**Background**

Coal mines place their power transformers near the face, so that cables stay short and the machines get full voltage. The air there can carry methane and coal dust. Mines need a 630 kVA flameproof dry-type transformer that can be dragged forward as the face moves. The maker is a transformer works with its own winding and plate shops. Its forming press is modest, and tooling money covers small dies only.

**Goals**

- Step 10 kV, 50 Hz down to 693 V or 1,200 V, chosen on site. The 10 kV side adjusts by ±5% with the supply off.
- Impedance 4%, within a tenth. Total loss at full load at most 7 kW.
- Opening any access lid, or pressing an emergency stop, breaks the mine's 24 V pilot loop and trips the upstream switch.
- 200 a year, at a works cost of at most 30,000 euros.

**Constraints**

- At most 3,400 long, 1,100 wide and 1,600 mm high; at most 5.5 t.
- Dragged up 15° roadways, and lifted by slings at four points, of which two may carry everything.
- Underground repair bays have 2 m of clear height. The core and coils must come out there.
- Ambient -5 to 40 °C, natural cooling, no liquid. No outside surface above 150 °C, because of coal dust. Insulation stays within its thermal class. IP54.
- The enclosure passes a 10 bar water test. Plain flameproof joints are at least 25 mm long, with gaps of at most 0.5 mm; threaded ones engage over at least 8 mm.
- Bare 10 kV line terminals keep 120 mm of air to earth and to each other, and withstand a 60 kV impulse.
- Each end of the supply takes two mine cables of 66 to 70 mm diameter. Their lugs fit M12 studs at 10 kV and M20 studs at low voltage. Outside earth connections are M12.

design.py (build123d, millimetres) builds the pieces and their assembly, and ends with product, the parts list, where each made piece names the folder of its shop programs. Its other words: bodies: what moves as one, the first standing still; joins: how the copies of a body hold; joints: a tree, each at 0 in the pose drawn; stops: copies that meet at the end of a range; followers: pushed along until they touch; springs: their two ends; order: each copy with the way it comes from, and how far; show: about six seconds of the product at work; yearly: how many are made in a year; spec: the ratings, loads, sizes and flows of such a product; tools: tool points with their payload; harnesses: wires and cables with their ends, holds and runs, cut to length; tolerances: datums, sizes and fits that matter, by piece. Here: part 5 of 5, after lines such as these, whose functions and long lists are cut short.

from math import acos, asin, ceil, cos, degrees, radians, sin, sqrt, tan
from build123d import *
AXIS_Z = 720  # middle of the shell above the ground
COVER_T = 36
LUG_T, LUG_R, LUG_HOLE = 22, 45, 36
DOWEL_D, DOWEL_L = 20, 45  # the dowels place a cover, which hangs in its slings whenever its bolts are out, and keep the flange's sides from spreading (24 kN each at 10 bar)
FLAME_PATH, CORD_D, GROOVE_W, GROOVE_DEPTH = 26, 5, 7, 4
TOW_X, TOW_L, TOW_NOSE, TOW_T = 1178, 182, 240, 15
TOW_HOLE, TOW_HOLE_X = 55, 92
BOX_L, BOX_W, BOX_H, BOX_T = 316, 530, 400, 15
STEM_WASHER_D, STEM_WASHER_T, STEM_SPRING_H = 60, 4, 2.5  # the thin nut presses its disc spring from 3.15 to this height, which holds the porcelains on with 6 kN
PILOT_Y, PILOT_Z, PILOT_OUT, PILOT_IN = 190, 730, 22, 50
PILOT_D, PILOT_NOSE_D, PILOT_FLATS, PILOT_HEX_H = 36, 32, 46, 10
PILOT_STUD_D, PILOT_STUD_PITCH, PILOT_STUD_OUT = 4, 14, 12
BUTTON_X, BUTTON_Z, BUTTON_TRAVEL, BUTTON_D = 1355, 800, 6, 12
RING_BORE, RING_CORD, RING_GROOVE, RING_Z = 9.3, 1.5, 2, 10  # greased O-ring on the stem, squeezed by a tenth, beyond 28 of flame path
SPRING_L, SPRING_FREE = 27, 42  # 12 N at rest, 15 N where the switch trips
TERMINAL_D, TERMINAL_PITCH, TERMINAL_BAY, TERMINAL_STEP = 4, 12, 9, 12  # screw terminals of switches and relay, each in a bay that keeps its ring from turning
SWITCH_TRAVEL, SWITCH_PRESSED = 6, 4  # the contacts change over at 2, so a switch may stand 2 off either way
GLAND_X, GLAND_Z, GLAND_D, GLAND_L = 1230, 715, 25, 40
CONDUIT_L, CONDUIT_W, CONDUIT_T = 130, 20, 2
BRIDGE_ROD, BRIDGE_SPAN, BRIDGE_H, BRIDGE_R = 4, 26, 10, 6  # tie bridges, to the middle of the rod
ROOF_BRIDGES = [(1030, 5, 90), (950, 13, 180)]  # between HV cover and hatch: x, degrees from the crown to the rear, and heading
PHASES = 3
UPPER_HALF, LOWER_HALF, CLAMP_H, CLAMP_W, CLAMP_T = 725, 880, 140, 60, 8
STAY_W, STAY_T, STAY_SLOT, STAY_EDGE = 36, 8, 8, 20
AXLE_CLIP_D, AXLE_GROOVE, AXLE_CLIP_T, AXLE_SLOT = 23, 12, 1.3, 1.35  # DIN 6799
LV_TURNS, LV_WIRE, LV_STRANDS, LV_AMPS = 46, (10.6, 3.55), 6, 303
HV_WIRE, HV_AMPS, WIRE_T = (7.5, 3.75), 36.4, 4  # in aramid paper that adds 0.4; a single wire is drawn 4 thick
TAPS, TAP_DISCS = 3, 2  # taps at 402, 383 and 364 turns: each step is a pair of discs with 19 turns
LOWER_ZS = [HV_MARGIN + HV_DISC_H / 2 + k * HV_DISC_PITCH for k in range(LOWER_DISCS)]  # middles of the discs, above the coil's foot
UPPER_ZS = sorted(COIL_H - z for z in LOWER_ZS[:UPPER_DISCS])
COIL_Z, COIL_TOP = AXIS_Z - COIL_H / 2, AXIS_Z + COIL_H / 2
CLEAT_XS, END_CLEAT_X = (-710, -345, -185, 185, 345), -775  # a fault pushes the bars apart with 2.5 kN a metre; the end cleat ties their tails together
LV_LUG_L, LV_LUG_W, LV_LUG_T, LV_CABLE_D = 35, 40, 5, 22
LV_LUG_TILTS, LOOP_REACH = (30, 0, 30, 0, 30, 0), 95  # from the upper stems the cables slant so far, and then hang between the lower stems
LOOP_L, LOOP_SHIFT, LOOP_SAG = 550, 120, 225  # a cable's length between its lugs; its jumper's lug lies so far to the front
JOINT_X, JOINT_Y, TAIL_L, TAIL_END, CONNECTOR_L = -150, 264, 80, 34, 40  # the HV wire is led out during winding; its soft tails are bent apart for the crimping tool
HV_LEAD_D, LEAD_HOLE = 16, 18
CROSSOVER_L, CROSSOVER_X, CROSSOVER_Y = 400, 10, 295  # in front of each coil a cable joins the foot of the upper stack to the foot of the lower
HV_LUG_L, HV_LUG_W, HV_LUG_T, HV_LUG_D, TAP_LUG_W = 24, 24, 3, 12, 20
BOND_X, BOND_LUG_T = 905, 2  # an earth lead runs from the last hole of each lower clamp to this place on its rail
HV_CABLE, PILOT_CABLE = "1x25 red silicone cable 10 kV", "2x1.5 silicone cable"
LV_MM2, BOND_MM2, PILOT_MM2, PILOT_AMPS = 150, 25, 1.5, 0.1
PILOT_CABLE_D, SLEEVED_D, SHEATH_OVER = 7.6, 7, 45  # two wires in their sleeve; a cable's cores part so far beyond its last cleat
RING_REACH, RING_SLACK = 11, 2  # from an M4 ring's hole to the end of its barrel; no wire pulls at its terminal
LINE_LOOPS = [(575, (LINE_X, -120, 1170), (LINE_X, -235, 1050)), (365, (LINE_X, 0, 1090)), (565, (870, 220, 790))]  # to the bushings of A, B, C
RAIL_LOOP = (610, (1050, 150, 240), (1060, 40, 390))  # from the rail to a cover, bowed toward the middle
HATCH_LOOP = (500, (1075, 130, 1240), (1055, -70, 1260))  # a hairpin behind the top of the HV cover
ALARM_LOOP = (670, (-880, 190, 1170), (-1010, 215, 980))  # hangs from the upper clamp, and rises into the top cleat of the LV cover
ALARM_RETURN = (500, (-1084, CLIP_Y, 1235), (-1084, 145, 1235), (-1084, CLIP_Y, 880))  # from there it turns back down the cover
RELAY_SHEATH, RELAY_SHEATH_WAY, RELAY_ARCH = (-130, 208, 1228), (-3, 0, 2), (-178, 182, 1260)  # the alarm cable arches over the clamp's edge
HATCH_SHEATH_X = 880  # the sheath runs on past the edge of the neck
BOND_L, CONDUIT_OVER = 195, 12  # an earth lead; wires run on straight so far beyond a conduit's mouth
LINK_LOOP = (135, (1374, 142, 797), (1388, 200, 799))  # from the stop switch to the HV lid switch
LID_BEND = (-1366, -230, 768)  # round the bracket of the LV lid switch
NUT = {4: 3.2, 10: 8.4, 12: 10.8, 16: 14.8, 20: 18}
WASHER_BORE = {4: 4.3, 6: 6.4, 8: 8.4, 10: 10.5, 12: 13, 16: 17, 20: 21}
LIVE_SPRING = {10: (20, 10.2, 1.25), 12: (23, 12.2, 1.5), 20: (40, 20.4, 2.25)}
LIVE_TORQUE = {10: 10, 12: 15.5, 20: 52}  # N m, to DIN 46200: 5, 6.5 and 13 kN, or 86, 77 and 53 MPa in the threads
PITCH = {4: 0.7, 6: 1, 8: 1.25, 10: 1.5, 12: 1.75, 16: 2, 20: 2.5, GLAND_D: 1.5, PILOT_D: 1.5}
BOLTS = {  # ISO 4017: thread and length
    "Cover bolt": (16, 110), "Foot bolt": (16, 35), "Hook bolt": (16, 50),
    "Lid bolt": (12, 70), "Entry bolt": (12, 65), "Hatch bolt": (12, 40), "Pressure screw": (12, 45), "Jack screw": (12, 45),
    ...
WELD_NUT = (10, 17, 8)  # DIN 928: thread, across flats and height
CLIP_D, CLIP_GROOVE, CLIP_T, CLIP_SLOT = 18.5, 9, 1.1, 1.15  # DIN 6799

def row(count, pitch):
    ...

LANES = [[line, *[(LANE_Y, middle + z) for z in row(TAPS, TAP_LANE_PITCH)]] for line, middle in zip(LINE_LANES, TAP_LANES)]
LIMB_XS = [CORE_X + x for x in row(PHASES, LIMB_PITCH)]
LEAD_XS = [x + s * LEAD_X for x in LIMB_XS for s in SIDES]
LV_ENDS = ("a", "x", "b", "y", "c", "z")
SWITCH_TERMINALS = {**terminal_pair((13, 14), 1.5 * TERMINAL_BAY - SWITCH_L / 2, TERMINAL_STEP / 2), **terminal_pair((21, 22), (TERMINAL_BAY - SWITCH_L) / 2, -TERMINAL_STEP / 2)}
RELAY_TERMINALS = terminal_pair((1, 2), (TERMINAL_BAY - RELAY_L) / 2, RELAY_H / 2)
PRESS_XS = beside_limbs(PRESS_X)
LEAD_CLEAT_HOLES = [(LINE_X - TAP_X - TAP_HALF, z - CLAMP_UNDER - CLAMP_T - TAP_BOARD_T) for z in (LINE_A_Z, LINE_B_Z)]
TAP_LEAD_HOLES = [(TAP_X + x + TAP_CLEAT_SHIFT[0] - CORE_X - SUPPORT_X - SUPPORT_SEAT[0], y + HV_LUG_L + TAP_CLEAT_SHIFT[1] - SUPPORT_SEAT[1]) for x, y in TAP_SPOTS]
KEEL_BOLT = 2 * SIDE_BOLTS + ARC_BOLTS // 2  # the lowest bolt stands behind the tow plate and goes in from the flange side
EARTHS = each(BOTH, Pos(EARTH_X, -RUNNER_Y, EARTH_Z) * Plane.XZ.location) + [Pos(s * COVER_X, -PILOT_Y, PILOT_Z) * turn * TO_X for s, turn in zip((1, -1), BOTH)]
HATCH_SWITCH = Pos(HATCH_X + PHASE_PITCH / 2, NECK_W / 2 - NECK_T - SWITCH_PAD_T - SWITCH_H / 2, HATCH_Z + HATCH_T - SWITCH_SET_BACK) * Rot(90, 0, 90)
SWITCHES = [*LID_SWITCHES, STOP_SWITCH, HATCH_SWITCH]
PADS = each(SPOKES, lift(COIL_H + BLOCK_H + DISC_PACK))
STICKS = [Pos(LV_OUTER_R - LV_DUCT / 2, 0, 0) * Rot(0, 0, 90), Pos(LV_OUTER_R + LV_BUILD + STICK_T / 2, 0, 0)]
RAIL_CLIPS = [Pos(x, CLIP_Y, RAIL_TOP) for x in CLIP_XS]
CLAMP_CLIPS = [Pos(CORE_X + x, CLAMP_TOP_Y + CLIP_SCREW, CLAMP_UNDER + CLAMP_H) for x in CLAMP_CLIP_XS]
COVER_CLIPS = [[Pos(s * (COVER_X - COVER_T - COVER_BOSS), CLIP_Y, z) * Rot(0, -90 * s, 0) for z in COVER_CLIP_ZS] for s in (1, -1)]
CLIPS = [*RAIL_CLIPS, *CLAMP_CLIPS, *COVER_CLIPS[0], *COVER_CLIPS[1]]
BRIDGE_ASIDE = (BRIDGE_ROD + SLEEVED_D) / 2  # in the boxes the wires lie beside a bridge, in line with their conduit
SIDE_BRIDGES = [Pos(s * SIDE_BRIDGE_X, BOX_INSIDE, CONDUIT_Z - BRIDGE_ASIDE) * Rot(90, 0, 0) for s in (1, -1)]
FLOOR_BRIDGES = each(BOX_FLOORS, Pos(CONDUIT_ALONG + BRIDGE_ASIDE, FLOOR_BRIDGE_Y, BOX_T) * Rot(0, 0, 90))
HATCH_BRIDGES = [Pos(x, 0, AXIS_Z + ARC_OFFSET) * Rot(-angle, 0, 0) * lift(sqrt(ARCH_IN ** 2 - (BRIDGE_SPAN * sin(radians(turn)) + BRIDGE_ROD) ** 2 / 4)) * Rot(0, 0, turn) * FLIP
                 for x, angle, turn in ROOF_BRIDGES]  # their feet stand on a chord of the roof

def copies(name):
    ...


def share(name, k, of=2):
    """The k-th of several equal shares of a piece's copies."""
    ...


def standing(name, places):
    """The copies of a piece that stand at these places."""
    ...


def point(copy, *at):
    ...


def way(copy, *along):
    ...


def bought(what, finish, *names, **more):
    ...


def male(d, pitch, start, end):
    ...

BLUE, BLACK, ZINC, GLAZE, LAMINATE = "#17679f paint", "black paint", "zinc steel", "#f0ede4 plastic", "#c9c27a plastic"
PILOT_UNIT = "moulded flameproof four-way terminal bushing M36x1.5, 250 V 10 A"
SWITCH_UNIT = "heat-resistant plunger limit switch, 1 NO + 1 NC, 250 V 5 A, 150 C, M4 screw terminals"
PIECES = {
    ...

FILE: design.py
    **bought("ISO4032 M12", ZINC, "Lid nut", "Pressure lock nut", "Jack lock nut", "Yoke nut"),  # class 10
    **bought("ISO4032 M10", ZINC, "Collar nut", "Tap board nut"),
    **bought("ISO4032 M20", "brass", "LV terminal nut"),
    **bought("ISO4035 M20", "brass", "LV stem nut"),
    **bought("ISO4032 M12", "brass", "HV terminal nut"),
    **bought("ISO4032 M10", "brass", "Tap stud nut", "Tap lug nut", "Tap link nut"),
    **bought(f"large brass washer ISO 7093 {WASHER_BORE[20]}x{STEM_WASHER_D}x{STEM_WASHER_T}", "brass", "LV stem washer", material="brass C260", grams=84),
    **bought("ISO7089 M12", ZINC, "Yoke plain washer", "Stay washer"),
    **bought("ISO7089 M10", ZINC, "Tap board washer"),
    **bought("ISO7089 M6", ZINC, "Clamp top washer"),
    **bought("ISO7089 M4", ZINC, "Switch washer"),
    **bought("ISO7089 M12", "brass", "Earth washer", "HV terminal washer"),
    **bought("lock washer DIN 127 B16", "blackened steel", "Cover lock washer", "Hook lock washer", material="spring steel", grams=9),
    **bought("lock washer DIN 127 B12", "blackened steel", "Lid lock washer", "Hatch lock washer", "Tie lock washer", "Earth lock washer", "Entry lock washer", "Stay lock washer",
             material="spring steel", grams=4),
    **bought("lock washer DIN 127 B10", "blackened steel", "Cable clamp lock washer", "Collar lock washer", "Flange lock washer", material="spring steel", grams=2.5),
    **bought("lock washer DIN 127 B6", "blackened steel", "Relay lock washer", "Clamp top lock washer", material="spring steel", grams=0.9),
    **bought("lock washer DIN 127 B4", "blackened steel", "Switch lock washer", material="spring steel", grams=0.2),
    **bought("conical washer DIN 6796 M16", ZINC, "Foot lock washer", material="spring steel", grams=30),
    **bought("conical washer DIN 6796 M12", ZINC, "Yoke washer", material="spring steel", grams=12),
    **{name: {"bought": "disc spring DIN 2093 {}x{}x{}".format(*LIVE_SPRING[d]) + f", its nut tightened to {LIVE_TORQUE[d]} N m", "finish": ZINC, "material": "spring steel", "grams": grams}
       for name, d, grams in (("Tap conical washer", 10, 2.3), ("HV conical washer", 12, 3.5), ("LV conical washer", 20, 16))},
    **bought("disc spring DIN 2093 {}x{}x{}".format(*LIVE_SPRING[20]), ZINC, "LV stem spring", material="spring steel", grams=16),
    **bought(f"pack of shim washers {WASHER_BORE[12]}x{STAY_W}, 0.25 to 2 thick", ZINC, "Stay shim pack", material="mild steel S235", grams=42),
    **bought("six disc springs DIN 2093 A40 with seat washer", "blackened steel", "Disc spring pack", material="spring steel", grams=120),
    **bought(f"half-length grooved pin ISO 8745 {DOWEL_D}x{DOWEL_L}", "steel", "Cover dowel", material="free-cutting steel 11SMnPb30", grams=110),
    **bought(f"O-ring 1125x{CORD_D} FKM, spliced cord", "black rubber", "Cover O-ring", material="rubber FKM", grams=125),
    **bought(f"O-ring 600x{CORD_D} FKM, spliced cord", "black rubber", "Lid O-ring", material="rubber FKM", grams=70),
    **bought(f"O-ring 316x{CORD_D} FKM", "black rubber", "Hatch O-ring", material="rubber FKM", grams=37),
    **bought(f"ORING {RING_BORE}x{RING_CORD}", "black rubber", "Button O-ring", material="rubber FKM"),
    **bought(f"DIN6799 {CLIP_GROOVE}", "blackened steel", "E-clip"),
    **bought(f"DIN6799 {AXLE_GROOVE}", "blackened steel", "Axle clip"),
    **{f"LV wrap {end}": {"bought": f"self-fusing silicone tape 25 x 0.5, 200 C, four layers on lead {end}", "finish": "#a8432f rubber", "material": "silicone", "grams": grams}
       for end, grams in zip(LV_ENDS, (35, 35, 45, 45, 55, 55))},
    **bought("self-fusing silicone tape 25 x 0.5, 200 C", "#a8432f rubber", "Connector wrap", material="silicone", grams=18),
    **bought("crimp butt connector, flat wire to 25 mm2 cable", "tin", "HV connector", material="copper", grams=20),
    **bought("cable lug 25 mm2, hole 13", "tin", "HV lug", material="copper", grams=30),
    **bought("right-angle cable lug 25 mm2, hole 10.5", "tin", "Tap lug", material="copper", grams=25),
    **bought("cable lug 150 mm2, hole 21", "tin", "LV lug", material="copper", grams=150),
    **bought("cable lug 150 mm2, hole 8.4, bare", "copper", "Jumper lug", material="copper", grams=140),
    **bought(SWITCH_UNIT, "black plastic", "Switch case", material="PBT-GF30 V0", grams=70),
    **bought(SWITCH_UNIT, "stainless steel", "Switch plunger", material="stainless steel 304", grams=10),
    **bought(PILOT_UNIT, "black plastic", "Pilot bushing", material="BMC", grams=140, threads=[male(PILOT_D, PITCH[PILOT_D], 0, -COVER_T)]),
    **bought(PILOT_UNIT, "brass", "Pilot stud", material="brass C360", grams=13),
    **bought("flameproof cable gland M25x1.5 with blank", "brass", "Pilot gland", material="brass C360", grams=220, threads=[male(GLAND_D, PITCH[GLAND_D], 0, -BOX_T)]),
    **bought("square weld nut DIN 928 M10, unplated", "steel", "Earth lead nut", material="mild steel S235", grams=13, threads=[{**male(10, PITCH[10], 0, WELD_NUT[2]), "male": False}]),
    **bought("bimetal temperature relay 125 C, 250 V 5 A, M4 screw terminals", "black plastic", "Temperature relay", material="bakelite", grams=60),
}


# ---------------------------------------------------------------- joins

def join(how, these, those):
    return [[a, b, how] for a in these for b in those]


def dealt(how, these, those):
    """Joins each of these to its own one of those, in equal shares."""
    return [[a, those[k * len(those) // len(these)], how] for k, a in enumerate(these)]


COVER_COPIES, LIDS = ["HV cover-1", "LV cover-1"], ["HV lid", "LV lid"]
BUTTON_CLIP = copies("E-clip")[-1]
SIDE_COPIES = [["Button side-1", "Box side-1"], ["Gland side-1", "Box side-2"]]  # rear, front
CLAMP_COPIES = copies("Lower clamp") + copies("Upper clamp")
LIMB_COPIES = copies("Outer limb") + copies("Centre limb")
LAYERS, STACKS = ("LV inner winding", "LV outer winding"), ("HV upper winding", "HV lower winding")
PRESS_BLOCKS, JACK_BLOCKS = copies("Screw block")[:len(PADS)], copies("Screw block")[len(PADS):]
LV_WRAPS = [f"LV wrap {end}-1" for end in LV_ENDS]


def ribs_of(clamp):
    """The ribs of a clamp, with an upper clamp's two lugs at the ends of the row."""
    ribs = [rib for rib in copies("Clamp rib") if point(rib, 0, -CLAMP_T, 0)[1:] == point(CLAMP_COPIES[clamp], 0, 0, 0)[1:]]
    lugs = share("Clamp lug", clamp - 2) if clamp > 1 else []
    return lugs[:1] + ribs + lugs[1:]


def panels(side):
    """The panels of a wall, in their row."""
    first, last = share("Corrugated wall end", side)
    return [first, *share("Corrugated wall", side), last]


def sticks(phase, duct):
    return share("Duct stick", len(STICKS) * phase + duct, len(STICKS) * PHASES)


def of_phase(phase, *names):
    return [copy for name in names for copy in share(name, phase, PHASES)]


def stack_of(connector, phase):
    return f"{STACKS[point(connector, 0, 0, 0)[2] < AXIS_Z]}-{phase + 1}"


JOINS = [
    # MAG welds, right through the pressure walls and from both sides where the torch reaches, with 309L wire at the bushing plate; bevels and beads are not drawn
    *[j for name in ("Runner nose", "Post", "Post plate", "Earth plate") for j in dealt("weld", copies(name), copies("Runner"))],
    *dealt("weld", copies("Post"), ["Post plate-1", "Earth plate-1", "Post plate-2", "Post plate-3", "Earth plate-2", "Post plate-4"]),
    *join("weld", copies("Tow plate"), copies("Runner")),
    *join("weld", copies("Post") + copies("Post plate") + copies("Earth plate") + copies("Rail seat") + copies("Floor rib") + share("Closing strip", 0), ["Floor-1"]),
    *join("weld", copies("Rail seat"), copies("Rail")),
    *dealt("weld", copies("Rail block"), copies("Rail")),
    *join("weld", copies("Rail block"), ["Rail seat-1"]),
    *dealt("weld", copies("Floor rib"), copies("Rail")),
    *dealt("weld", copies("Floor rib"), share("Closing strip", 0)),
    *join("weld", copies("Roof rib"), ["Roof-1", *share("Closing strip", 1)]),
    *[j for k in (0, 1) for j in dealt("weld", panels(k)[1:], panels(k)[:-1])],
    *[j for k in (0, 1) for j in join("weld", copies("Closing strip")[k::2] + share("Stringer", k), panels(k))],
    *join("weld", share("Closing strip", 1) + copies("Neck plate") + copies("Lifting lug") + copies("Stay seat"), ["Roof-1"]),
    *dealt("weld", copies("Corrugated wall end"), ["End flange-2", "End flange-1", "End flange-1", "End flange-2"]),
    *join("weld", ["Floor-1", "Roof-1", *copies("Closing strip"), *copies("Stringer")], copies("End flange")),
    *dealt("weld", copies("Lifting lug"), share("Closing strip", 1)),
    *dealt("weld", copies("Lug gusset"), share("Closing strip", 1)),
    *dealt("weld", copies("Lug gusset"), copies("Lifting lug")),
    *dealt("weld", copies("Neck plate"), copies("Neck plate")[1:] + ["Neck plate-1"]),
    *join("weld", copies("Neck plate"), ["Hatch flange-1"]),
    ["Switch pad-1", "Neck plate-3", "weld"],
    *dealt("weld", copies("Cover eye"), COVER_COPIES),
    *dealt("weld", copies("Cover rib"), COVER_COPIES),
    *[j for k in (0, 1) for j in join("weld", SIDE_COPIES[k] + share("Box top", k) + share("Box floor", k), [COVER_COPIES[k], *share("Box flange", k)])],
    *[j for k in (0, 1) for j in join("weld", SIDE_COPIES[k], share("Box top", k) + share("Box floor", k))],
    *dealt("weld", copies("Entry sleeve"), copies("Box floor")),
    *dealt("weld", copies("Entry flange"), copies("Entry sleeve")),
    *dealt("weld", copies("Hinge arm"), copies("Box flange")),
    *dealt("weld", copies("Lid lug"), copies("Box flange")),
    *dealt("weld", copies("Hinge leaf"), copies("Box lid")),
    *join("weld", ["Button guide-1", "Switch bracket-1", "Switch bracket-3"], ["Button side-1"]),
    ["Switch bracket-2", "Box side-2", "weld"],
    *dealt("weld", copies("Pilot conduit"), ["Button side-1", "Gland side-1", "Box floor-2", "Box floor-2"]),
    *dealt("weld", standing("Tie bridge", SIDE_BRIDGES + FLOOR_BRIDGES), ["Button side-1", "Gland side-1", *copies("Box floor")]),
    *join("weld", standing("Tie bridge", HATCH_BRIDGES), ["Roof-1"]),
    *join("weld", ["Bushing plate-1"], ["LV cover-1", "Blanking plug-1"]),
    # Grooved pins are drawn plain: the ridges beside their grooves give the grip
    *dealt("press", copies("Cover dowel"), copies("End flange")),
    # Only spots of adhesive keep a cord in its groove
    *dealt("glue", copies("Cover O-ring") + copies("Lid O-ring") + ["Hatch O-ring-1"], copies("End flange") + copies("Box flange") + ["Hatch flange-1"]),
    # These are screwed in: the glue is their locking compound
    *join("glue", copies("Collar stud"), ["HV cover-1"]),
    *dealt("glue", copies("Pilot bushing"), COVER_COPIES),
    *dealt("glue", copies("Cleat cap bolt"), copies("Bar cleat")),
    *join("glue", copies("Brace bolt"), ["Jumper brace-1"]),
    *join("glue", copies("Lead cleat bolt"), ["Lead cleat-1"]),
    *join("glue", copies("Tap cleat bolt"), ["Tap cleat-1"]),
    # Set in epoxy
    *join("glue", copies("LV key pin"), ["Bushing plate-1"]),
    # The cement holds by its shape, in step, keyways, waist, slots, flutes and the stems' flats; no glue is used
    *dealt("glue", copies("HV cement"), copies("HV collar")),
    *dealt("glue", copies("HV cement"), copies("HV porcelain")),
    *dealt("glue", 2 * copies("HV stem cement"), copies("HV porcelain") + copies("HV stem")),
    *dealt("glue", 2 * copies("LV stem cement"), copies("LV outer porcelain") + copies("LV stem")),
    # Fillet welds of the yoke clamps
    *[j for k, clamp in enumerate(CLAMP_COPIES) for j in join("weld", ribs_of(k), [clamp])],
    *dealt("weld", PRESS_BLOCKS, copies("Upper clamp")),
    *dealt("weld", PRESS_BLOCKS, ribs_of(2) + ribs_of(3)),
    *dealt("weld", JACK_BLOCKS, copies("Lower clamp")),
    *dealt("weld", copies("Wheel cheek"), copies("Lower clamp")),
    *dealt("weld", copies("Earth lead nut"), copies("Lower clamp")),
    *dealt("press", copies("Tie pin"), CLAMP_COPIES),
    *dealt("press", copies("Tie pin"), 2 * copies("Tie plate")),
    # The mitres are drawn butted; their sheets really interleave in a step lap, and the clamps hold them
    *join("glue", LIMB_COPIES, copies("Yoke")),
    # Rods, bands, the wire's tension, wedges, slots and sprung pressure screws hold core, coils and barriers; the glue is the resin and varnish baked over them
    *dealt("glue", copies("Tie strip"), copies("Tie plate")),
    *dealt("glue", copies("Yoke rod tube"), copies("Yoke rod")),
    *dealt("glue", copies("Limb band"), LIMB_COPIES),
    *dealt("glue", copies("Yoke board"), copies("Yoke")),
    *dealt("glue", copies("Yoke board"), CLAMP_COPIES),
    *[j for p, limb in enumerate((1, 2, 0)) for j in join("glue", share("Coil wedge", p, PHASES), share("Limb band", limb, PHASES))],
    *dealt("glue", copies("Coil former"), copies("LV inner winding")),
    *[j for p in range(PHASES) for k in range(len(STICKS)) for j in join("glue", sticks(p, k), of_phase(p, *LAYERS[k:]))],
    *[j for p in range(PHASES) for j in join("glue", of_phase(p, "Winding comb"), of_phase(p, "Insulating cylinder", *STACKS, "End ring"))],
    *dealt("glue", copies("Coil block"), copies("End ring")[::2] + copies("End ring")[1::2]),
    *dealt("glue", copies("Coil block"), 2 * copies("LV outer winding")),
    *dealt("glue", copies("Coil packer"), share("Coil block", 0)),
    *dealt("glue", copies("Coil packer"), 3 * copies("Lower clamp")),
    *join("glue", copies("Phase barrier"), copies("Lower clamp")),
    *dealt("linked", copies("Connector wrap") + LV_WRAPS, copies("HV connector") + [f"LV lead {end}-1" for end in LV_ENDS]),
    # No flame comes near an HV coil: its line, tap and crossover leads are crimped on
    *[[connector, stack_of(connector, p), "crimp"] for p in range(PHASES) for connector in of_phase(p, "HV connector")],
    # The LV copper is torch brazed, not soft soldered
    *[j for k, end in enumerate(LV_ENDS) for j in join("solder", [f"LV lead {end}-1"], [f"LV bar {end}-1", f"{LAYERS[k % 2]}-{k // 2 + 1}"])],
    *[j for end, lug in zip(LV_ENDS, copies("Jumper lug")) for j in join("solder", [f"LV jumper {end}-1"], [f"LV bar {end}-1", lug])],
    # The caps hold the bars in their slots, and varnish fills the play
    *[[f"LV bar {end}-1", cleat, "glue"] for end, reach in zip(LV_ENDS, LEAD_XS) for cleat in copies("Bar cleat") if point(cleat, 0, 0, 0)[0] < reach],
]


# ---------------------------------------------------------------- order of assembly

X, Y, Z = (1, 0, 0), (0, 1, 0), (0, 0, 1)
BACK_X, BACK_Y, DOWN = (-1, 0, 0), (0, -1, 0), (0, 0, -1)


def put(these, side=Z, travel=200):
    return [{"put": list(these), "from": list(side), "travel": travel}]


def in_turn(these, side=Z):
    return [step for copy in these for step in put([copy], side)]


def fit(these, travel=60, along=Z):
    """Steps that bring each copy in along one of its own axes."""
    sides = {}
    for copy in these:
        sides.setdefault(tuple(way(copy, *along)), []).append(copy)
    return [step for side, alike in sides.items() for step in put(alike, side, travel)]


def scaled(direction, length):
    return tuple(v * length for v in direction)


def side_of(copy, axis):
    return -1 if point(copy, 0, 0, 0)[axis] < 0 else 1


def fit_round(these, path_of):
    """Steps that bring each copy in by several straight moves."""
    paths = {}
    for copy in these:
        paths.setdefault(tuple(path_of(copy)), []).append(copy)
    return [{"put": alike, "path": path} for path, alike in paths.items()]


def fit_sideways(these, travel):
    return fit_round(these, lambda copy: [scaled(way(copy, *Z), travel), scaled(Y, 550 * side_of(copy, 1))])


def in_place(these, how):
    return [{"put": [copy], "in_place": how} for copy in these]


def group(name, steps, side=Z, travel=200):
    return [{"group": name, "steps": steps}, *put([f"@{name}"], side, travel)]


def switch_steps(n):
    screws = [step for name in ("Switch washer", "Switch lock washer", "Switch screw") for step in fit(share(name, n, len(SWITCHES)))]
    return put([f"Switch case-{n + 1}", f"Switch plunger-{n + 1}"], Z, 60) + screws


def clip_steps(places):
    numbers = [CLIPS.index(place) + 1 for place in places]
    return [step for name in ("Pilot cleat", "Pilot cleat bolt") for step in fit([f"{name}-{n}" for n in numbers])]


def shell_steps():
    return [
        *put(["Runner-1"]), *put(copies("Tow plate")), *put(["Runner-2"], BACK_Y), *fit(copies("Runner nose"), 150, X),
        *put(copies("Post plate") + copies("Earth plate")), *put(copies("Post")), *put(["Floor-1"], Z, 400),
        *put(copies("Rail seat"), Z, 400), *put(copies("Rail"), Z, 400), *put(copies("Rail block") + copies("Floor rib"), Z, 400),
        *put(share("Closing strip", 0)), *[step for k in (0, 1) for step in group(f"wall {k + 1}", in_turn(panels(k)) + fit(share("Stringer", k), along=BACK_Y))],
        *put(share("Closing strip", 1)), *group("roof", put(["Roof-1"]) + put(copies("Roof rib") + copies("Stay seat") + standing("Tie bridge", HATCH_BRIDGES), DOWN, 300)),
        *fit_round(copies("End flange"), lambda copy: [scaled(way(copy, *X), 40), scaled(Z, 1500)]), *put(copies("Lifting lug")), *put(copies("Lug gusset")),
        *in_turn(copies("Neck plate")), *put(["Switch pad-1"]), *put(["Hatch flange-1"]),
        *fit(copies("Cover dowel")), *clip_steps(RAIL_CLIPS),
    ]


def hv_coil_steps(p):
    """The discs are wound into the combs on their cylinder, and the tails led out; then the whole coil is impregnated."""
    lower_ring, upper_ring = of_phase(p, "End ring")
    return [*put(of_phase(p, "Insulating cylinder")), *fit(of_phase(p, "Winding comb"), along=X), *in_place(of_phase(p, *STACKS), "wound"),
            *put([lower_ring], DOWN), *put([upper_ring])]


def lv_coil_steps(p):
    """The first layer is wound on the former, the second on sticks that are laid on the first. With its leads brazed on, the whole coil is impregnated."""
    steps = put(of_phase(p, "Coil former"))
    for k, layer in enumerate(LAYERS):
        steps += in_place(of_phase(p, layer), "wound") + fit(sticks(p, k), along=(BACK_Y, X)[k])
    return steps + put([f"LV lead {end}-1" for end in LV_ENDS[2 * p:2 * p + 2]], BACK_Y)


def clamping_steps(k):
    """The lower clamps come from the sides on their wheels, the upper ones straight down over the barriers' tongues."""
    steps = []
    for n in (2 * k, 2 * k + 1):
        clamp = CLAMP_COPIES[n]
        if k:
            steps += group(f"clamp {n + 1}", put([clamp]) + fit(PRESS_BLOCKS[len(PRESS_XS) * (n - 2):len(PRESS_XS) * (n - 1)], 80, Y) + fit(ribs_of(n), 80, Y), Z, 300)
        else:
            wheels = fit(share("Wheel cheek", n)) + fit_round(share("Wheel", n), lambda copy: [scaled(Z, 40), scaled(X, 260 * side_of(copy, 0))])
            wheels += fit(share("Axle", n)) + put(share("Axle clip", n), Z, 30)
            steps += group(f"clamp {n + 1}", put([clamp]) + fit(ribs_of(n) + JACK_BLOCKS[2 * n:2 * n + 2], 80, Y) + put(share("Earth lead nut", n), way(clamp, *Y), 80) + wheels, way(clamp, *Y))
    if k:
        steps += put(["Core earth strap-1"], Z, 100)
    for rod, tube in zip(share("Yoke rod", k), share("Yoke rod tube", k)):
        steps += group(f"sleeved {rod.lower()}", put([rod]) + fit([tube], 400), Y, 400)
    for name in ("Yoke rod insulator", "Yoke plain washer", "Yoke washer", "Yoke nut", "Tie pin", "Tie lock washer", "Tie bolt"):
        steps += fit(share(name, k))
    return steps


def lv_terminal_steps():
    """Jumpers and their lugs are brazed on before the brace is slid in behind them."""
    return in_turn([f"LV jumper {end}-1" for end in LV_ENDS], BACK_X) + put(copies("Jumper lug"), BACK_X) + put(["Jumper brace-1"], Y, 650) + fit(copies("Brace bolt"))


def active_part_steps():
    return [
        *put(["Yoke-1"]), *put(LIMB_COPIES, Z, 300), *fit(share("Yoke board", 0), 60, Y),
        *fit(copies("Tie strip"), 60, Y), *fit(copies("Tie plate"), 60, Y), *clamping_steps(0),
        *fit_sideways(copies("Jack lock nut"), 20), *fit_sideways(copies("Jack screw"), 42),
        *in_place(copies("Limb band"), "wound"), *put(copies("Coil packer")), *put(share("Coil block", 0)),
        *[step for p in range(PHASES) for step in group(f"HV coil {p + 1}", hv_coil_steps(p), Z, 950) + group(f"LV coil {p + 1}", lv_coil_steps(p), Z, 950)],
        *put(copies("Coil wedge") + copies("Phase barrier"), Z, 1000), *put(share("Coil block", 1)), *put(copies("Disc spring pack")), *put(copies("Pressure pad")),
        *put(["Yoke-2"], Z, 300), *put(share("Yoke board", 1)), *clamping_steps(1),
        *fit_sideways(copies("Pressure lock nut"), 20), *fit_sideways(copies("Pressure screw"), 42),
        *put(copies("Bar cleat")[:-1], BACK_Y, 250), *fit_sideways(copies("Flange lock washer")[:len(CLEAT_XS)], 10), *fit_sideways(copies("Bar cleat bolt"), 37),
        *[{"put": [f"LV bar {end}-1"], "path": [scaled(Z, 25), scaled(BACK_X, 1500)]} for end in LV_ENDS], *lv_terminal_steps(),
        *in_place(LV_WRAPS, "wound"), *put(copies("Bar cleat")[-1:], DOWN, 40), *put(copies("Cleat cap")), *fit(copies("Cleat cap bolt")),
        *group("tap board", [*put(["Tap board-1"]), *fit(copies("Tap stud")), *fit(copies("Tap stud nut"))], X),
        *fit_sideways(copies("Tap board washer"), 10), *fit_sideways(copies("Tap board bolt"), 40), *put(["Lead support-1"], X, 250), *fit_sideways(copies("Flange lock washer")[len(CLEAT_XS):], 16),
        *fit_sideways(copies("Tap board nut"), 14), *fit_sideways(["Support top bolt-1"], 52), *fit_sideways(copies("Support foot bolt"), 37),
        *put(["Lead cleat-1"]), *fit(copies("Lead cleat bolt")), *put(["Tap cleat-1"], X), *fit(copies("Tap cleat bolt"), 45),
        # The HV leads are now threaded in from the HV end, bare end first; then their lugs are bolted on, and their joints crimped and taped
        *fit(copies("Tap lug")), *fit(copies("Tap conical washer")[:9]), *fit(copies("Tap lug nut")),
        *fit(copies("HV connector"), 25, X), *in_place(copies("Connector wrap"), "wound"),
        *group("relay", put(["Relay pad-1"]) + fit(["Temperature relay-1"]) + fit(copies("Relay lock washer")) + fit(copies("Relay bolt")), Y),
        *[step for these in (copies("Clamp top washer"), copies("Clamp top lock washer"), ["Clamp top bolt-1", *copies("Relay pad bolt")]) for step in fit_sideways(these, 50)],
        *clip_steps(CLAMP_CLIPS),
    ]

def hv_fitting_steps():
    steps = fit(copies("Collar stud"))
    for p in range(PHASES):
        steps += group(f"HV bushing {p + 1}", [
            *put(share("HV collar", p, PHASES)), *fit(share("HV porcelain", p, PHASES), 200), *in_place(share("HV cement", p, PHASES), "poured"),
            *fit(share("HV stem", p, PHASES), 400), *in_place(share("HV stem cement", p, PHASES), "poured")], X, 600)
    return steps + [
        *fit(copies("Collar lock washer")), *fit(copies("Collar nut")),
        *fit(copies("HV terminal washer") + copies("HV lug")), *fit(copies("HV conical washer")), *fit(copies("HV terminal nut")),
        *fit(["Button spring-1"]), *group("sealed button", put(["Stop button-1"]) + put(["Button O-ring-1"], BACK_Y, 60), Y, 100), *put([BUTTON_CLIP], Z, 30),
    ]


def lv_fitting_steps():
    """The bushings are built on the cover at the bench: each cemented half goes in from the box, and its spigot centres the gasket and porcelain on the shell side."""
    steps = fit(copies("LV key pin"), 450)
    for n, gasket in enumerate(copies("Keyed gasket"), 1):
        steps += group(f"LV bushing {n}", [
            *put([f"LV outer porcelain-{n}"]), *fit([f"LV stem-{n}"], 200), *in_place([f"LV stem cement-{n}"], "poured"), *fit([gasket], 150, DOWN)], BACK_X, 600)
    for name in ("Porcelain gasket", "LV inner porcelain", "Stem gasket", "LV stem washer", "LV stem spring", "LV stem nut", "LV lug", "LV link", "LV conical washer", "LV terminal nut"):
        steps += fit(copies(name), 450)
    return steps + fit(["Nameplate-1"]) + fit(copies("Nameplate screw"))


def earth_terminal(n):
    return f"Earth tag-{n}", f"Earth washer-{n}", f"Earth washer-{n + len(EARTHS)}", f"Earth lock washer-{n}", f"Earth bolt-{n}"


def cover_steps(k):
    out, switches = (X, BACK_X)[k], ((0, 2), (1,))[k]
    side_bridge, floor_bridge = standing("Tie bridge", (SIDE_BRIDGES[k], FLOOR_BRIDGES[k]))
    steps = [*put([COVER_COPIES[k]]), *put(share("Cover eye", k)), *fit(share("Cover rib", k), along=X)]
    steps += [*put(k * ["Bushing plate-1"] + SIDE_COPIES[k], out), *put([f"Switch bracket-{n + 1}" for n in switches], (BACK_Y, Y)[k], 60), *put([f"Pilot conduit-{k + 1}", side_bridge], BACK_Y, 60)]
    steps += fit(["Blanking plug-1" if k else "Button guide-1"])
    steps += put(share("Box floor", k), out, 400) + fit_round([floor_bridge], lambda copy: [scaled(way(copy, *Z), 20), scaled(BACK_Y, 200 * side_of(copy, 1)), scaled(Z, 600)])
    steps += [*fit(k * share("Pilot conduit", 1)), *put(share("Box top", k)), *put(share("Box flange", k), out)]
    steps += fit(share("Entry sleeve", k)) + fit(share("Entry flange", k)) + fit(share("Hinge arm", k) + share("Lid lug", k), along=BACK_Y) + (lv_fitting_steps() if k else hv_fitting_steps())
    for name in ("Entry seal", "Entry blank", "Entry washer", "Bell mouth"):
        steps += fit(share(name, k), 100)
    past_mouth = scaled(way(share("Bell mouth", k)[0], *Z), 300)
    steps += fit_round(share("Cable clamp", k), lambda copy: [scaled(way(copy, *Y), 65), past_mouth])
    for name in ("Cable clamp lock washer", "Cable clamp bolt"):
        steps += fit_round(share(name, k), lambda copy: [scaled(way(copy, *Z), 65), past_mouth])
    steps += fit(share("Entry lock washer", k), 120) + fit(share("Entry bolt", k), 120) + put(share("Lid O-ring", k), out) + fit(share("Pilot gland", k))
    for inside in (share("Pilot bushing", k) + share("Pilot stud", k), *[[copy] for copy in earth_terminal(k + 3)]):
        steps += fit_round(inside, lambda copy: [scaled(out, 100), (0, -65 * side_of(copy, 1), 55), scaled(out, 400)])
    for n in switches:
        steps += switch_steps(n)
    for name in ("Cover hook", "Hook lock washer", "Hook bolt"):
        steps += fit(share(name, k))
    return steps + clip_steps(COVER_CLIPS[k])


def closing_steps(k):
    name, out = (("HV end", X), ("LV end", BACK_X))[k]
    bolts, washers, nuts = (share(piece, k) for piece in ("Cover bolt", "Cover lock washer", "Cover nut"))
    # A cover comes in level over its tow plate, is lowered behind it, and is pushed onto its dowels
    steps = [*put(share("Cover O-ring", k), out), {"group": name, "steps": cover_steps(k)}, {"put": [f"@{name}"], "path": [scaled(out, 40), scaled(Z, 20), scaled(out, 500)]}]
    steps += fit_round([bolts.pop(KEEL_BOLT)], lambda copy: [scaled(out, -115), (0, 110, 10), scaled(Y, 500)]) + fit(bolts, 450)
    for these in (washers, nuts):
        steps += fit_round([these.pop(KEEL_BOLT)], lambda copy: [scaled(out, 29), scaled(Z, 100), scaled(out, 500)]) + fit_sideways(these, 30)
    steps += group(LIDS[k], put(share("Box lid", k)) + put(share("Hinge leaf", k), out), out)
    return steps + fit(share("Hinge pin", k)) + fit(share("E-clip", k), 30, BACK_Y)


# Between their last weld and their first fitting, shell and covers are stress relieved, and with the box lids milled, water tested and painted
# Clamps and tie plates are reamed together as a set. The core is stacked sheet by sheet, and the active part is varnished and baked before it goes in
# The lugs of both covers go in with their terminals; they are really crimped to their leads first, and bolted on while the cover stands off
# Then, too, the interlock and alarm lines go under their cleats on the cover, which are slackened for it
ORDER = [
    *shell_steps(),
    *group("active part", active_part_steps(), X, 2400),
    *fit(copies("Foot shim"), 900, X), *fit(copies("Shim leaf"), 900, X),
    *[step for name in ("Foot lock washer", "Foot bolt") for step in fit_round(copies(name), lambda copy: [scaled(Z, 60), scaled(Y, 50 * side_of(copy, 1)), scaled(X, 900 * side_of(copy, 0))])],
    *[step for name in ("Stay shim pack", "Clamp stay", "Stay washer", "Stay lock washer", "Stay bolt", "Stay seat bolt")
      for step in fit_round(copies(name), lambda copy: [scaled(X, 700 * side_of(copy, 0))])],
    *fit_round(copies("Earth lead bolt"), lambda copy: [scaled(Z, 30), scaled(X, 500)]),
    *closing_steps(0), *closing_steps(1),
    *fit(copies("Lid bolt"), 80), *fit_sideways(copies("Lid lock washer"), 25), *fit_sideways(copies("Lid nut"), 25),
    *put(["Tap link-1"], Z, 350), *fit(copies("Tap conical washer")[9:], 350), *fit(copies("Tap link nut"), 350),
    *switch_steps(SWITCHES.index(HATCH_SWITCH)), *put(["Hatch O-ring-1"]), *put(["Hatch lid-1"]), *fit(copies("Hatch lock washer")), *fit(copies("Hatch bolt")),
    *[step for pair in zip(earth_terminal(1), earth_terminal(2)) for step in fit(pair)],
]


# ---------------------------------------------------------------- what moves

def unscrewed(bolts, d, length):
    return {bolt.lower(): round(360 * length / PITCH[d]) for bolt in bolts}


LID_BOLTS_OUT = [unscrewed(share("Lid bolt", k), *BOLTS["Lid bolt"]) for k in (0, 1)]
HATCH_BOLTS_OUT = unscrewed(copies("Hatch bolt"), *BOLTS["Hatch bolt"])
BOLTS_OUT = {**LID_BOLTS_OUT[0], **LID_BOLTS_OUT[1], **HATCH_BOLTS_OUT}
SERVICE_BOLTS = copies("Lid bolt") + copies("Hatch bolt")
NUT_OF = dict(zip(copies("Lid bolt"), copies("Lid nut")))
LID_SWING, LID_LIFT = 180, 250
OVERTRAVEL = SWITCH_TRAVEL - SWITCH_PRESSED


def slide(name, copy, along, travel, back=0, **more):
    return {"name": name, "type": "slide", "on": "shell", "moves": name, "at": point(copy, 0, 0, 0), "axis": way(copy, *along), "range": [-back, travel], **more}


JOINTS = [
    *[{"name": nut.lower(), "type": "hinge", "on": "shell", "moves": nut.lower(), "at": point(nut, 0, 0, 0), "axis": way(nut, *Z)} for nut in NUT_OF.values()],
    *[{"name": bolt.lower(), "type": "screw", "on": NUT_OF.get(bolt, "shell").lower(), "moves": bolt.lower(), "at": point(bolt, 0, 0, 0), "axis": way(bolt, *Z), "pitch": PITCH[12],
       "range": [0, BOLTS_OUT[bolt.lower()]], "comes_out": True} for bolt in SERVICE_BOLTS],
    # The lids swing on upright pins. A hand holds an open lid until one of its own bolts is in the lid lug
    *[{"name": lid, "type": "hinge", "on": "shell", "moves": lid, "at": point(share("Hinge arm", k)[0], 0, 0, 0), "axis": DOWN, "range": [0, LID_SWING], "after": LID_BOLTS_OUT[k],
       "holds_by": "hand"} for k, lid in enumerate(LIDS)],
    slide("hatch lid", "Hatch lid-1", Z, LID_LIFT, comes_out=True, after=HATCH_BOLTS_OUT, holds_by="hand"),
    slide("stop button", "Stop button-1", DOWN, BUTTON_TRAVEL),
    slide("HV lid switch", "Switch plunger-1", X, SWITCH_PRESSED, OVERTRAVEL),
    slide("LV lid switch", "Switch plunger-2", X, SWITCH_PRESSED, OVERTRAVEL),
    slide("hatch switch", "Switch plunger-4", X, SWITCH_PRESSED, OVERTRAVEL),
    slide("stop switch", "Switch plunger-3", BACK_X, SWITCH_TRAVEL),
]


# ---------------------------------------------------------------- wiring

HV, LV = 0, 1  # the two ends
COLOURS = {"P1": "orange", "P2": "white", "P3": "violet", "P4": "orange", "P5": "white", "T1": "orange", "T2": "white"}  # fed from outside, and not to be taken for power


def crimped(on, piece, by, mouth, out, **more):
    """An end in a lug or connector that is a piece of its own."""
    return {"on": on, "drawn": piece, "by": by, "at": point(piece, *mouth), "out": way(piece, *out), **more}


def on_terminal(unit, number):
    seats = SWITCH_TERMINALS if unit in copies("Switch case") else RELAY_TERMINALS
    return {"on": unit, "by": f"ring M{TERMINAL_D}", "at": point(unit, *seats[number]), "out": way(unit, *BACK_X), "row": way(unit, *Z)}


def on_stud(cover, number, out, in_box=False):
    stud, (s, nose) = share("Pilot stud", cover)[number - 1], (1, PILOT_OUT) if in_box else (-1, PILOT_IN)
    return {"on": stud, "by": f"ring M{PILOT_STUD_D}", "at": point(stud, 0, 0, s * (nose + NUT[PILOT_STUD_D])), "out": out, "row": way(stud, 0, 0, s)}


def taped(on, at, along):
    """Glass tape packs a lead fast in its hole."""
    return {"by": "tape", "on": on, "at": point(on, *at), "along": along}


def cleated(place, along):
    cleat, = standing("Pilot cleat", [place])
    return {"by": cleat, "at": point(cleat, 0, 0, PILOT_CABLE_D / 2), "along": along}


def lashed(place, along=X):
    """Ties are of varnished glass cord: the shell is too hot for nylon."""
    bridge, = standing("Tie bridge", [place])
    at = (0, 0, BRIDGE_H + (BRIDGE_ROD + PILOT_CABLE_D) / 2) if place in HATCH_BRIDGES else (0, BRIDGE_ASIDE, BRIDGE_H)
    return {"tie": bridge, "at": point(bridge, *at), "along": way(bridge, *along)}


def heading(station):
    return Vector(*station.get("out", station.get("along"))).normalized()


def ahead(station, length):
    return [round(v, 3) for v in Vector(*station["at"]) + heading(station) * length]


def sheath_end(hold, beyond):
    return {"by": "strip", "at": ahead(hold, beyond), "along": hold["along"]}


def span(start, end, *through):
    """The free length of an easy curve from one end or hold to the next, and the points on its way."""
    rings = [station for station in (start, end) if "row" in station]
    first, last = (ahead(station, RING_REACH * (station in rings)) for station in (start, end))
    curve = Spline(*map(tuple, (first, *through, last)), tangents=(heading(start), heading(end) * (-1 if "out" in end else 1)))
    return ceil(round(curve.length, 1)) + RING_SLACK * len(rings), *through


def run(stations, *names):
    """Ends and holds in turn. A loop between two of them takes the place of the easy curve."""
    via = [names[0]]
    for before, this in zip(names, names[1:]):
        via += this if this not in stations else [*(span(stations[before], stations[this]) if before in stations else []), this]
    return via


def joint(p, level):
    """Lugs are crimped on at the bench, the joints at the coils after threading."""
    connector = of_phase(p, "HV connector")[level]
    return crimped(stack_of(connector, p), connector, "splice", (TAIL_END + CONNECTOR_L / 2, 0, 0), X, fitted_in_place=True, after=connector)


def lane(p, level):
    y, z = LANES[p][level]
    return {board.lower(): taped(board, (0, y, z - AXIS_Z), X) for board in copies("Phase barrier")[p:] + ["Lead support-1"]}


def hv_lead(name, net, ends, holds, *loop):
    start, end = ends
    return {"name": name, "after": "Tap cleat bolt-2", "ends": ends, "holds": holds, "runs": [run({**ends, **holds}, start, *holds, *loop, end)],
            "cables": [{"kind": HV_CABLE, "d": HV_LEAD_D, "from": start, "to": end, "cores": [[net, "1", "1", "red", HV_AMPS]]}]}


def line_lead(p):
    lug = crimped(f"HV stem-{p + 1}", f"HV lug-{p + 1}", "ring M12", (0, 2 * HV_LUG_L, HV_LUG_D / 2 - 1), Y)
    cleat = {"lead cleat": taped("Lead cleat-1", (x, 0, z), BACK_Y) for x, z in LEAD_CLEAT_HOLES[p:p + 1]}
    return hv_lead(f"Line lead {'ABC'[p]}", "ABC"[p], {"joint": joint(p, 0), "stem": lug}, {**lane(p, 0), **cleat}, LINE_LOOPS[p])


def tap_lead(p, tap):
    net, n, level = f"{'XYZ'[p]}{tap + 1}", TAPS * p + tap + 1, TAPS - tap
    lug = crimped(f"Tap stud-{n}", f"Tap lug-{n}", "ring M10", (0, HV_LUG_L, HV_LUG_L), Z, after=f"Tap lug-{n}")
    return hv_lead(f"Tap lead {net}", net, {"joint": joint(p, level), "stud": lug}, {**lane(p, level), "tap cleat": taped("Tap cleat-1", (*TAP_LEAD_HOLES[n - 1], 0), Z)})


def crossover(p):
    """In front of a coil, from the foot of its upper stack to the foot of the lower."""
    bow = (LIMB_XS[p] + CROSSOVER_X, -CROSSOVER_Y, round(COIL_Z + (UPPER_ZS[0] + LOWER_ZS[0]) / 2))
    return hv_lead(f"Crossover {'ABC'[p]}", f"{'ABC'[p]}M", {"upper joint": joint(p, -2), "lower joint": joint(p, -1)}, {}, (CROSSOVER_L, bow))


def lv_loop(k):
    """Bent by hand to a U, in a silicone-glass sleeve. The lug of its jumper is crimped once the brazing is done."""
    net, mouth = LV_ENDS[k], (0, 2 * LV_LUG_L, LV_CABLE_D / 2 - 1)
    ends = {"jumper": crimped(f"LV jumper {net}-1", f"Jumper lug-{k + 1}", "ring M8", mouth, Y, mm2=LV_MM2, fitted_in_place=True),
            "stem": crimped(f"LV stem-{k + 1}", f"LV lug-{k + 1}", "ring M20", mouth, Y, mm2=LV_MM2)}
    start, bend = ends["jumper"]["at"], ahead(ends["stem"], LOOP_REACH - 2 * LV_LUG_L)
    low = round((start[2] + ends["stem"]["at"][2]) / 2) - LOOP_SAG
    via = ["jumper", LOOP_L, (*start[:2], low), (*bend[:2], low), *([bend] if LV_LUG_TILTS[k] else []), "stem"]
    return {"name": f"LV loop {net}", "after": f"Jumper lug-{k + 1}", "ends": ends, "runs": [{"via": via, "cover": "red sleeve", "dressed": True}],
            "wires": [[net, "jumper.1", "stem.1", f"{LV_MM2} mm2 silicone 3000 V red", LV_AMPS]]}


def earth_lead(k):
    """Earths one half of the core's frame, whatever its shims do. Both seats are masked against paint and varnish."""
    ends = {name: {"on": bolt, "by": "ring M10", "mm2": BOND_MM2, "at": point(bolt, 0, 0, -BOND_LUG_T), "out": way(bolt, *X), "row": Z}
            for name, bolt in zip(("clamp", "rail"), share("Earth lead bolt", k))}
    return {"name": f"{('Rear', 'Front')[k]} earth lead", "after": "Stay seat bolt-2", "ends": ends, "runs": [["clamp", BOND_L, "rail"]],
            "wires": [["PE", "clamp.1", "rail.1", f"{BOND_MM2} mm2 silicone green-yellow"]]}


def pilot_wire(net, start, end):
    return [net, start, end, f"{PILOT_MM2} mm2 silicone {COLOURS[net]}", PILOT_AMPS]


def pilot_line(name, after, nets, first, holds, last, route):
    """A two-core cable in the shell. First and last are the end of its sheath, and the terminals that the cores go on to."""
    ends = {**first, **last}
    stations, (start, *sources), (end, *sinks) = {**ends, **holds}, first, last
    cores, tails = list(zip(nets, "12", sources, sinks)), [(source, start) for source in sources] + [(end, sink) for sink in sinks]
    return {"name": name, "after": after, "ends": ends, "holds": holds, "runs": [run(stations, *stops) for stops in (route, *tails)],
            "cables": [{"kind": PILOT_CABLE, "d": PILOT_CABLE_D, "from": start, "to": end, "cores": [[net, pin, pin, COLOURS[net], PILOT_AMPS] for net, pin, _, _ in cores]}],
            "wires": [wire for net, pin, source, sink in cores for wire in (pilot_wire(net, f"{source}.1", f"{start}.{pin}"), pilot_wire(net, f"{end}.{pin}", f"{sink}.1"))]}


def interlock_line():
    """Along the rear rail, outside the wheels' track. It is laid before core and coils roll in."""
    rail = {f"rail {n}": cleated(place, X) for n, place in enumerate(RAIL_CLIPS, 1)}
    holds = {"LV cover": cleated(COVER_CLIPS[LV][0], DOWN), **rail, "HV cover": cleated(COVER_CLIPS[HV][0], Z)}
    first = {"LV sheath": sheath_end(holds["LV cover"], -SHEATH_OVER), "LV stud 1": on_stud(LV, 1, DOWN), "LV stud 2": on_stud(LV, 2, DOWN)}
    last = {"HV sheath": sheath_end(holds["HV cover"], SHEATH_OVER), "HV stud 2": on_stud(HV, 2, DOWN), "HV stud 1": on_stud(HV, 1, DOWN)}
    length, *bow = RAIL_LOOP
    mirrored = (length, *[(-x, y, z) for x, y, z in bow[::-1]])
    return pilot_line("Interlock line", "Cover dowel-24", ("P4", "P5"), first, holds, last, ("LV sheath", "LV cover", mirrored, *rail, RAIL_LOOP, "HV cover", "HV sheath"))


def hatch_line():
    """Up the HV cover and under the roof, clear of the tap board."""
    cover = {f"cover {n}": cleated(place, Z) for n, place in enumerate(COVER_CLIPS[HV][1:], 1)}
    roof = {f"roof {n}": {**lashed(place), "after": "@HV end"} for n, place in enumerate(HATCH_BRIDGES, 1)}
    first = {"cover sheath": sheath_end(cover["cover 1"], -SHEATH_OVER), "HV stud 3": on_stud(HV, 3, Z), "HV stud 4": on_stud(HV, 4, Z)}
    last = {"hatch sheath": sheath_end(roof["roof 2"], ROOF_BRIDGES[-1][0] - HATCH_SHEATH_X), **{f"hatch {n}": on_terminal("Switch case-4", n) for n in (13, 14)}}
    return pilot_line("Hatch line", "Switch screw-6", ("P1", "P2"), first, {**cover, **roof}, last, ("cover sheath", *cover, HATCH_LOOP, *roof, "hatch sheath"))


def alarm_line():
    """From the relay along the rear upper clamp, and down the LV cover. It rolls in with core and coils."""
    clamp = {f"clamp {n}": cleated(place, BACK_X) for n, place in enumerate(CLAMP_CLIPS[::-1], 1)}
    cover = {"cover 1": cleated(COVER_CLIPS[LV][2], Z), "cover 2": cleated(COVER_CLIPS[LV][1], DOWN)}
    first = {"relay sheath": {"by": "strip", "at": RELAY_SHEATH, "along": RELAY_SHEATH_WAY}, **{f"relay {n}": on_terminal("Temperature relay-1", n) for n in RELAY_TERMINALS}}
    last = {"cover sheath": sheath_end(cover["cover 2"], SHEATH_OVER), "LV stud 3": on_stud(LV, 3, Z), "LV stud 4": on_stud(LV, 4, Z)}
    arch = span(first["relay sheath"], clamp["clamp 1"], RELAY_ARCH)
    return pilot_line("Alarm line", "Relay pad bolt-2", ("T1", "T2"), first, {**clamp, **cover}, last,
                      ("relay sheath", arch, *clamp, ALARM_LOOP, "cover 1", ALARM_RETURN, "cover 2", "cover sheath"))


def box_wires(name, cover, after, conduits, studs, terminals, wires, *bend):
    """Single wires from the pilot bushing to the switches. Between the two tie bridges they run through the conduits in one silicone-glass sleeve."""
    holds = {"side tie": lashed(SIDE_BRIDGES[cover], (X, BACK_X)[cover]), "floor tie": lashed(FLOOR_BRIDGES[cover], (BACK_X, X)[cover])}
    stations = {**studs, **terminals, **holds}
    bores = [point(copy, x, 0, 0) for copy in conduits for x in row(2, CONDUIT_L + 2 * CONDUIT_OVER)]
    runs = [{"via": ["side tie", *span(*holds.values(), *bores), "floor tie"], "cover": "grey sleeve", "in": conduits[0]}]
    for _, start, *loop, end in wires:
        runs += [[start, *loop, end]] if loop else [run(stations, start, "side tie"), ["floor tie", *span(holds["floor tie"], terminals[end], *bend), end]]
    return {"name": name, "after": after, "ends": {**studs, **terminals}, "holds": holds, "runs": runs, "wires": [pilot_wire(net, f"{start}.1", f"{end}.1") for net, start, *_, end in wires]}


def hv_box_wires():
    studs = {f"HV stud {n}": on_stud(HV, n, Y, in_box=True) for n in (2, 4)}
    terminals = {**{f"stop {n}": on_terminal("Switch case-3", n) for n in (21, 22)}, **{f"lid {n}": on_terminal("Switch case-1", n) for n in (13, 14)}}
    return box_wires("HV box", HV, "Switch screw-6", copies("Pilot conduit")[:1], studs, terminals,
                     [("P2", "HV stud 4", "stop 22"), ("P3", "stop 21", *LINK_LOOP, "lid 14"), ("P4", "HV stud 2", "lid 13")])


def lv_box_wires():
    studs = {"LV stud 1": on_stud(LV, 1, Y, in_box=True), "LV stud 2": on_stud(LV, 2, DOWN, in_box=True)}
    terminals = {f"lid {n}": on_terminal("Switch case-2", n) for n in (13, 14)}
    return box_wires("LV box", LV, "Switch screw-4", copies("Pilot conduit")[1:], studs, terminals,
                     [("P4", "LV stud 1", "lid 13"), ("P5", "LV stud 2", "lid 14")], LID_BEND)


# Supply: 10 kV, 36.4 A, 50 Hz from the mine's HV switch, through an entry to the three HV stems; 25 mm2 silicone leads for 10 kV go on to the top discs of the HV windings,
# and a crossover of the same cable puts the two stacks of each coil in series.
# Protection against overload, short circuit and earth fault is in the mine's switches; the HV switch also drops out when the pilot loop opens, and stays out until reset.
# Earth: a bolt in each box for the cable's earth core, one on each side of the skid, one strap from the core to its clamp, and a 25 mm2 lead from each lower clamp to its rail.
# Taps: nine 25 mm2 leads to the tap board, where the link makes the star point (X2, Y2, Z2: 10,000 V).
# Output: 693 V, 525 A in delta or 1200 V, 303 A in star; each winding end by a 40 x 5 lead and bar, a 30 x 5 jumper and a 150 mm2 silicone lead for 3 kV to its LV stem.
# Pilot loop: 24 V, 0.1 A from the HV switch, through the HV pilot gland to HV studs 3 and 1. P1 runs from stud 3 to the hatch switch, P2 by stud 4 to the stop switch,
# P3 to the HV lid switch, P4 by HV stud 2 and LV stud 1 to the LV lid switch, and P5 by LV stud 2 back to HV stud 1. No terminal takes more than one ring.
# Alarm: 24 V, 0.1 A from the LV switch, through the LV pilot gland to LV studs 3 and 4; T1 and T2 go on to the temperature relay's contact.
# Rings are bare tinned copper, with a numbered silicone sleeve over the crimp.
# Loops let a cover stand 300 off in its slings while its pilot lines and LV lugs are bolted on or undone, and 180 for the HV lugs.
# The mine's cables are fitted on site: all entries and glands carry blanks.
HARNESSES = [*map(line_lead, range(PHASES)), *map(crossover, range(PHASES)), *[tap_lead(p, tap) for p in range(PHASES) for tap in range(TAPS)], *map(lv_loop, range(len(LV_ENDS))),
             earth_lead(0), earth_lead(1), interlock_line(), hatch_line(), alarm_line(), hv_box_wires(), lv_box_wires()]

product = {
    "name": "Mining flameproof dry-type transformer, 630 kVA",
    "yearly": 200,
    "pieces": PIECES,
    "bodies": {
        "shell": [],
        **{lid: share("Box lid", k) + share("Hinge leaf", k) for k, lid in enumerate(LIDS)},
        "hatch lid": ["Hatch lid-1", *copies("Hatch lock washer")],  # the washers only lie on the lid once its bolts are out
        "stop button": ["Stop button-1", "Button O-ring-1", BUTTON_CLIP],
        "HV lid switch": ["Switch plunger-1"],
        "LV lid switch": ["Switch plunger-2"],
        "stop switch": ["Switch plunger-3"],
        "hatch switch": ["Switch plunger-4"],
        **{copy.lower(): [copy] for copy in SERVICE_BOLTS + copies("Lid nut")},
    },
    "joins": JOINS,
    "joints": JOINTS,
    "stops": [
        {"joint": "HV lid", "at": 0, "between": ["Box lid-1", "Box flange-1"]},
        {"joint": "HV lid", "at": LID_SWING, "between": ["Box lid-1", "Hinge arm-1"]},
        {"joint": "LV lid", "at": 0, "between": ["Box lid-2", "Box flange-2"]},
        {"joint": "LV lid", "at": LID_SWING, "between": ["Box lid-2", "Hinge arm-3"]},
        {"joint": "hatch lid", "at": 0, "between": ["Hatch lid-1", "Hatch flange-1"]},
        {"joint": "stop button", "at": 0, "between": [BUTTON_CLIP, "Button guide-1"]},
        {"joint": "stop button", "at": BUTTON_TRAVEL, "between": ["Stop button-1", "Button guide-1"]},
    ],
    "followers": [
        {"joint": "HV lid switch", "between": ["Switch plunger-1", "Box lid-1"], "toward": 1},
        {"joint": "LV lid switch", "between": ["Switch plunger-2", "Box lid-2"], "toward": 1},
        {"joint": "hatch switch", "between": ["Switch plunger-4", "Hatch lid-1"], "toward": 1},
        {"joint": "stop switch", "between": ["Switch plunger-3", "Stop button-1"], "toward": -1},
    ],
    "springs": [{"copy": "Button spring-1", "from": ["shell", point("Button spring-1", 0, 0, 0)], "to": ["stop button", point("Button spring-1", 0, 0, SPRING_L)]}],
    "tolerances": {"together": [["Lower clamp", "Tie plate"], ["Upper clamp", "Tie plate"]]},
    "harnesses": HARNESSES,
    "order": ORDER,
    "show": [
        {"move": {"stop button": BUTTON_TRAVEL}, "seconds": 0.5},
        {"move": {"stop button": 0}, "seconds": 0.5},
        {"move": BOLTS_OUT, "seconds": 1.5},
        {"move": {lid: LID_SWING for lid in LIDS}, "seconds": 2.5},
        {"move": {"hatch lid": LID_LIFT}, "seconds": 1},
    ],
    # Fault current, impulse level, IP number and pressure are design ratings, which a type test has yet to prove.
    "spec": {
        "grams": 4500000, "size": [3020, 990, 1430], "volts": 10000, "amps": 36.4, "hz": 50, "ka": 13.1, "bil_kv": 60, "watts_lost": 6100, "cooling": "ANAN", "ip": 54, "celsius": [-5, 40],
        "loads": [
            {"in": "Floor-1", "bar": 10},  # the water test, at one and a half times an explosion's pressure
            {"on": "Lifting lug-1", "newtons": 23000, "way": Z, "at": point("Lifting lug-1", 0, 0, LUG_HOLE / 2)},  # half of the weight, as when two of the four slings carry
            {"on": "Tow plate-1", "newtons": 35000, "way": X, "at": point("Tow plate-1", TOW_HOLE_X + TOW_HOLE / 2, 0, TOW_T / 2)},  # dragged up a 15 degree slope
        ],
        "swap": {"pull": [0, 0, 1], "grip": "Lifting lug-1", "release": "cables", "live": False, "tools": True},
        "mates": [
            ["HV cover-1", "tank hole 24/250", point("HV collar-2", 0, 0, 0), X],
            ["Bushing plate-1", "tank hole 1/630", point("LV stem-3", 0, 0, 0), BACK_X],
            ["HV collar-2", "bushing 24/250", point("HV collar-2", 0, 0, 0), BACK_X],
            ["LV outer porcelain-3", "bushing 1/630", point("LV outer porcelain-3", 0, 0, 0), X],
            ["HV stem-2", "stud M12", point("HV terminal washer-2", 0, 0, 0), X],
            ["LV stem-3", "stud M20", point("LV terminal nut-5", 0, 0, 0), BACK_X],
            ["HV lug-1", "lug M12"],
            ["Earth bolt-1", "stud M12"],
            ["Pilot gland-1", "gland M25", point("Pilot gland-1", 0, 0, 0), BACK_Y],
        ],
    },
}
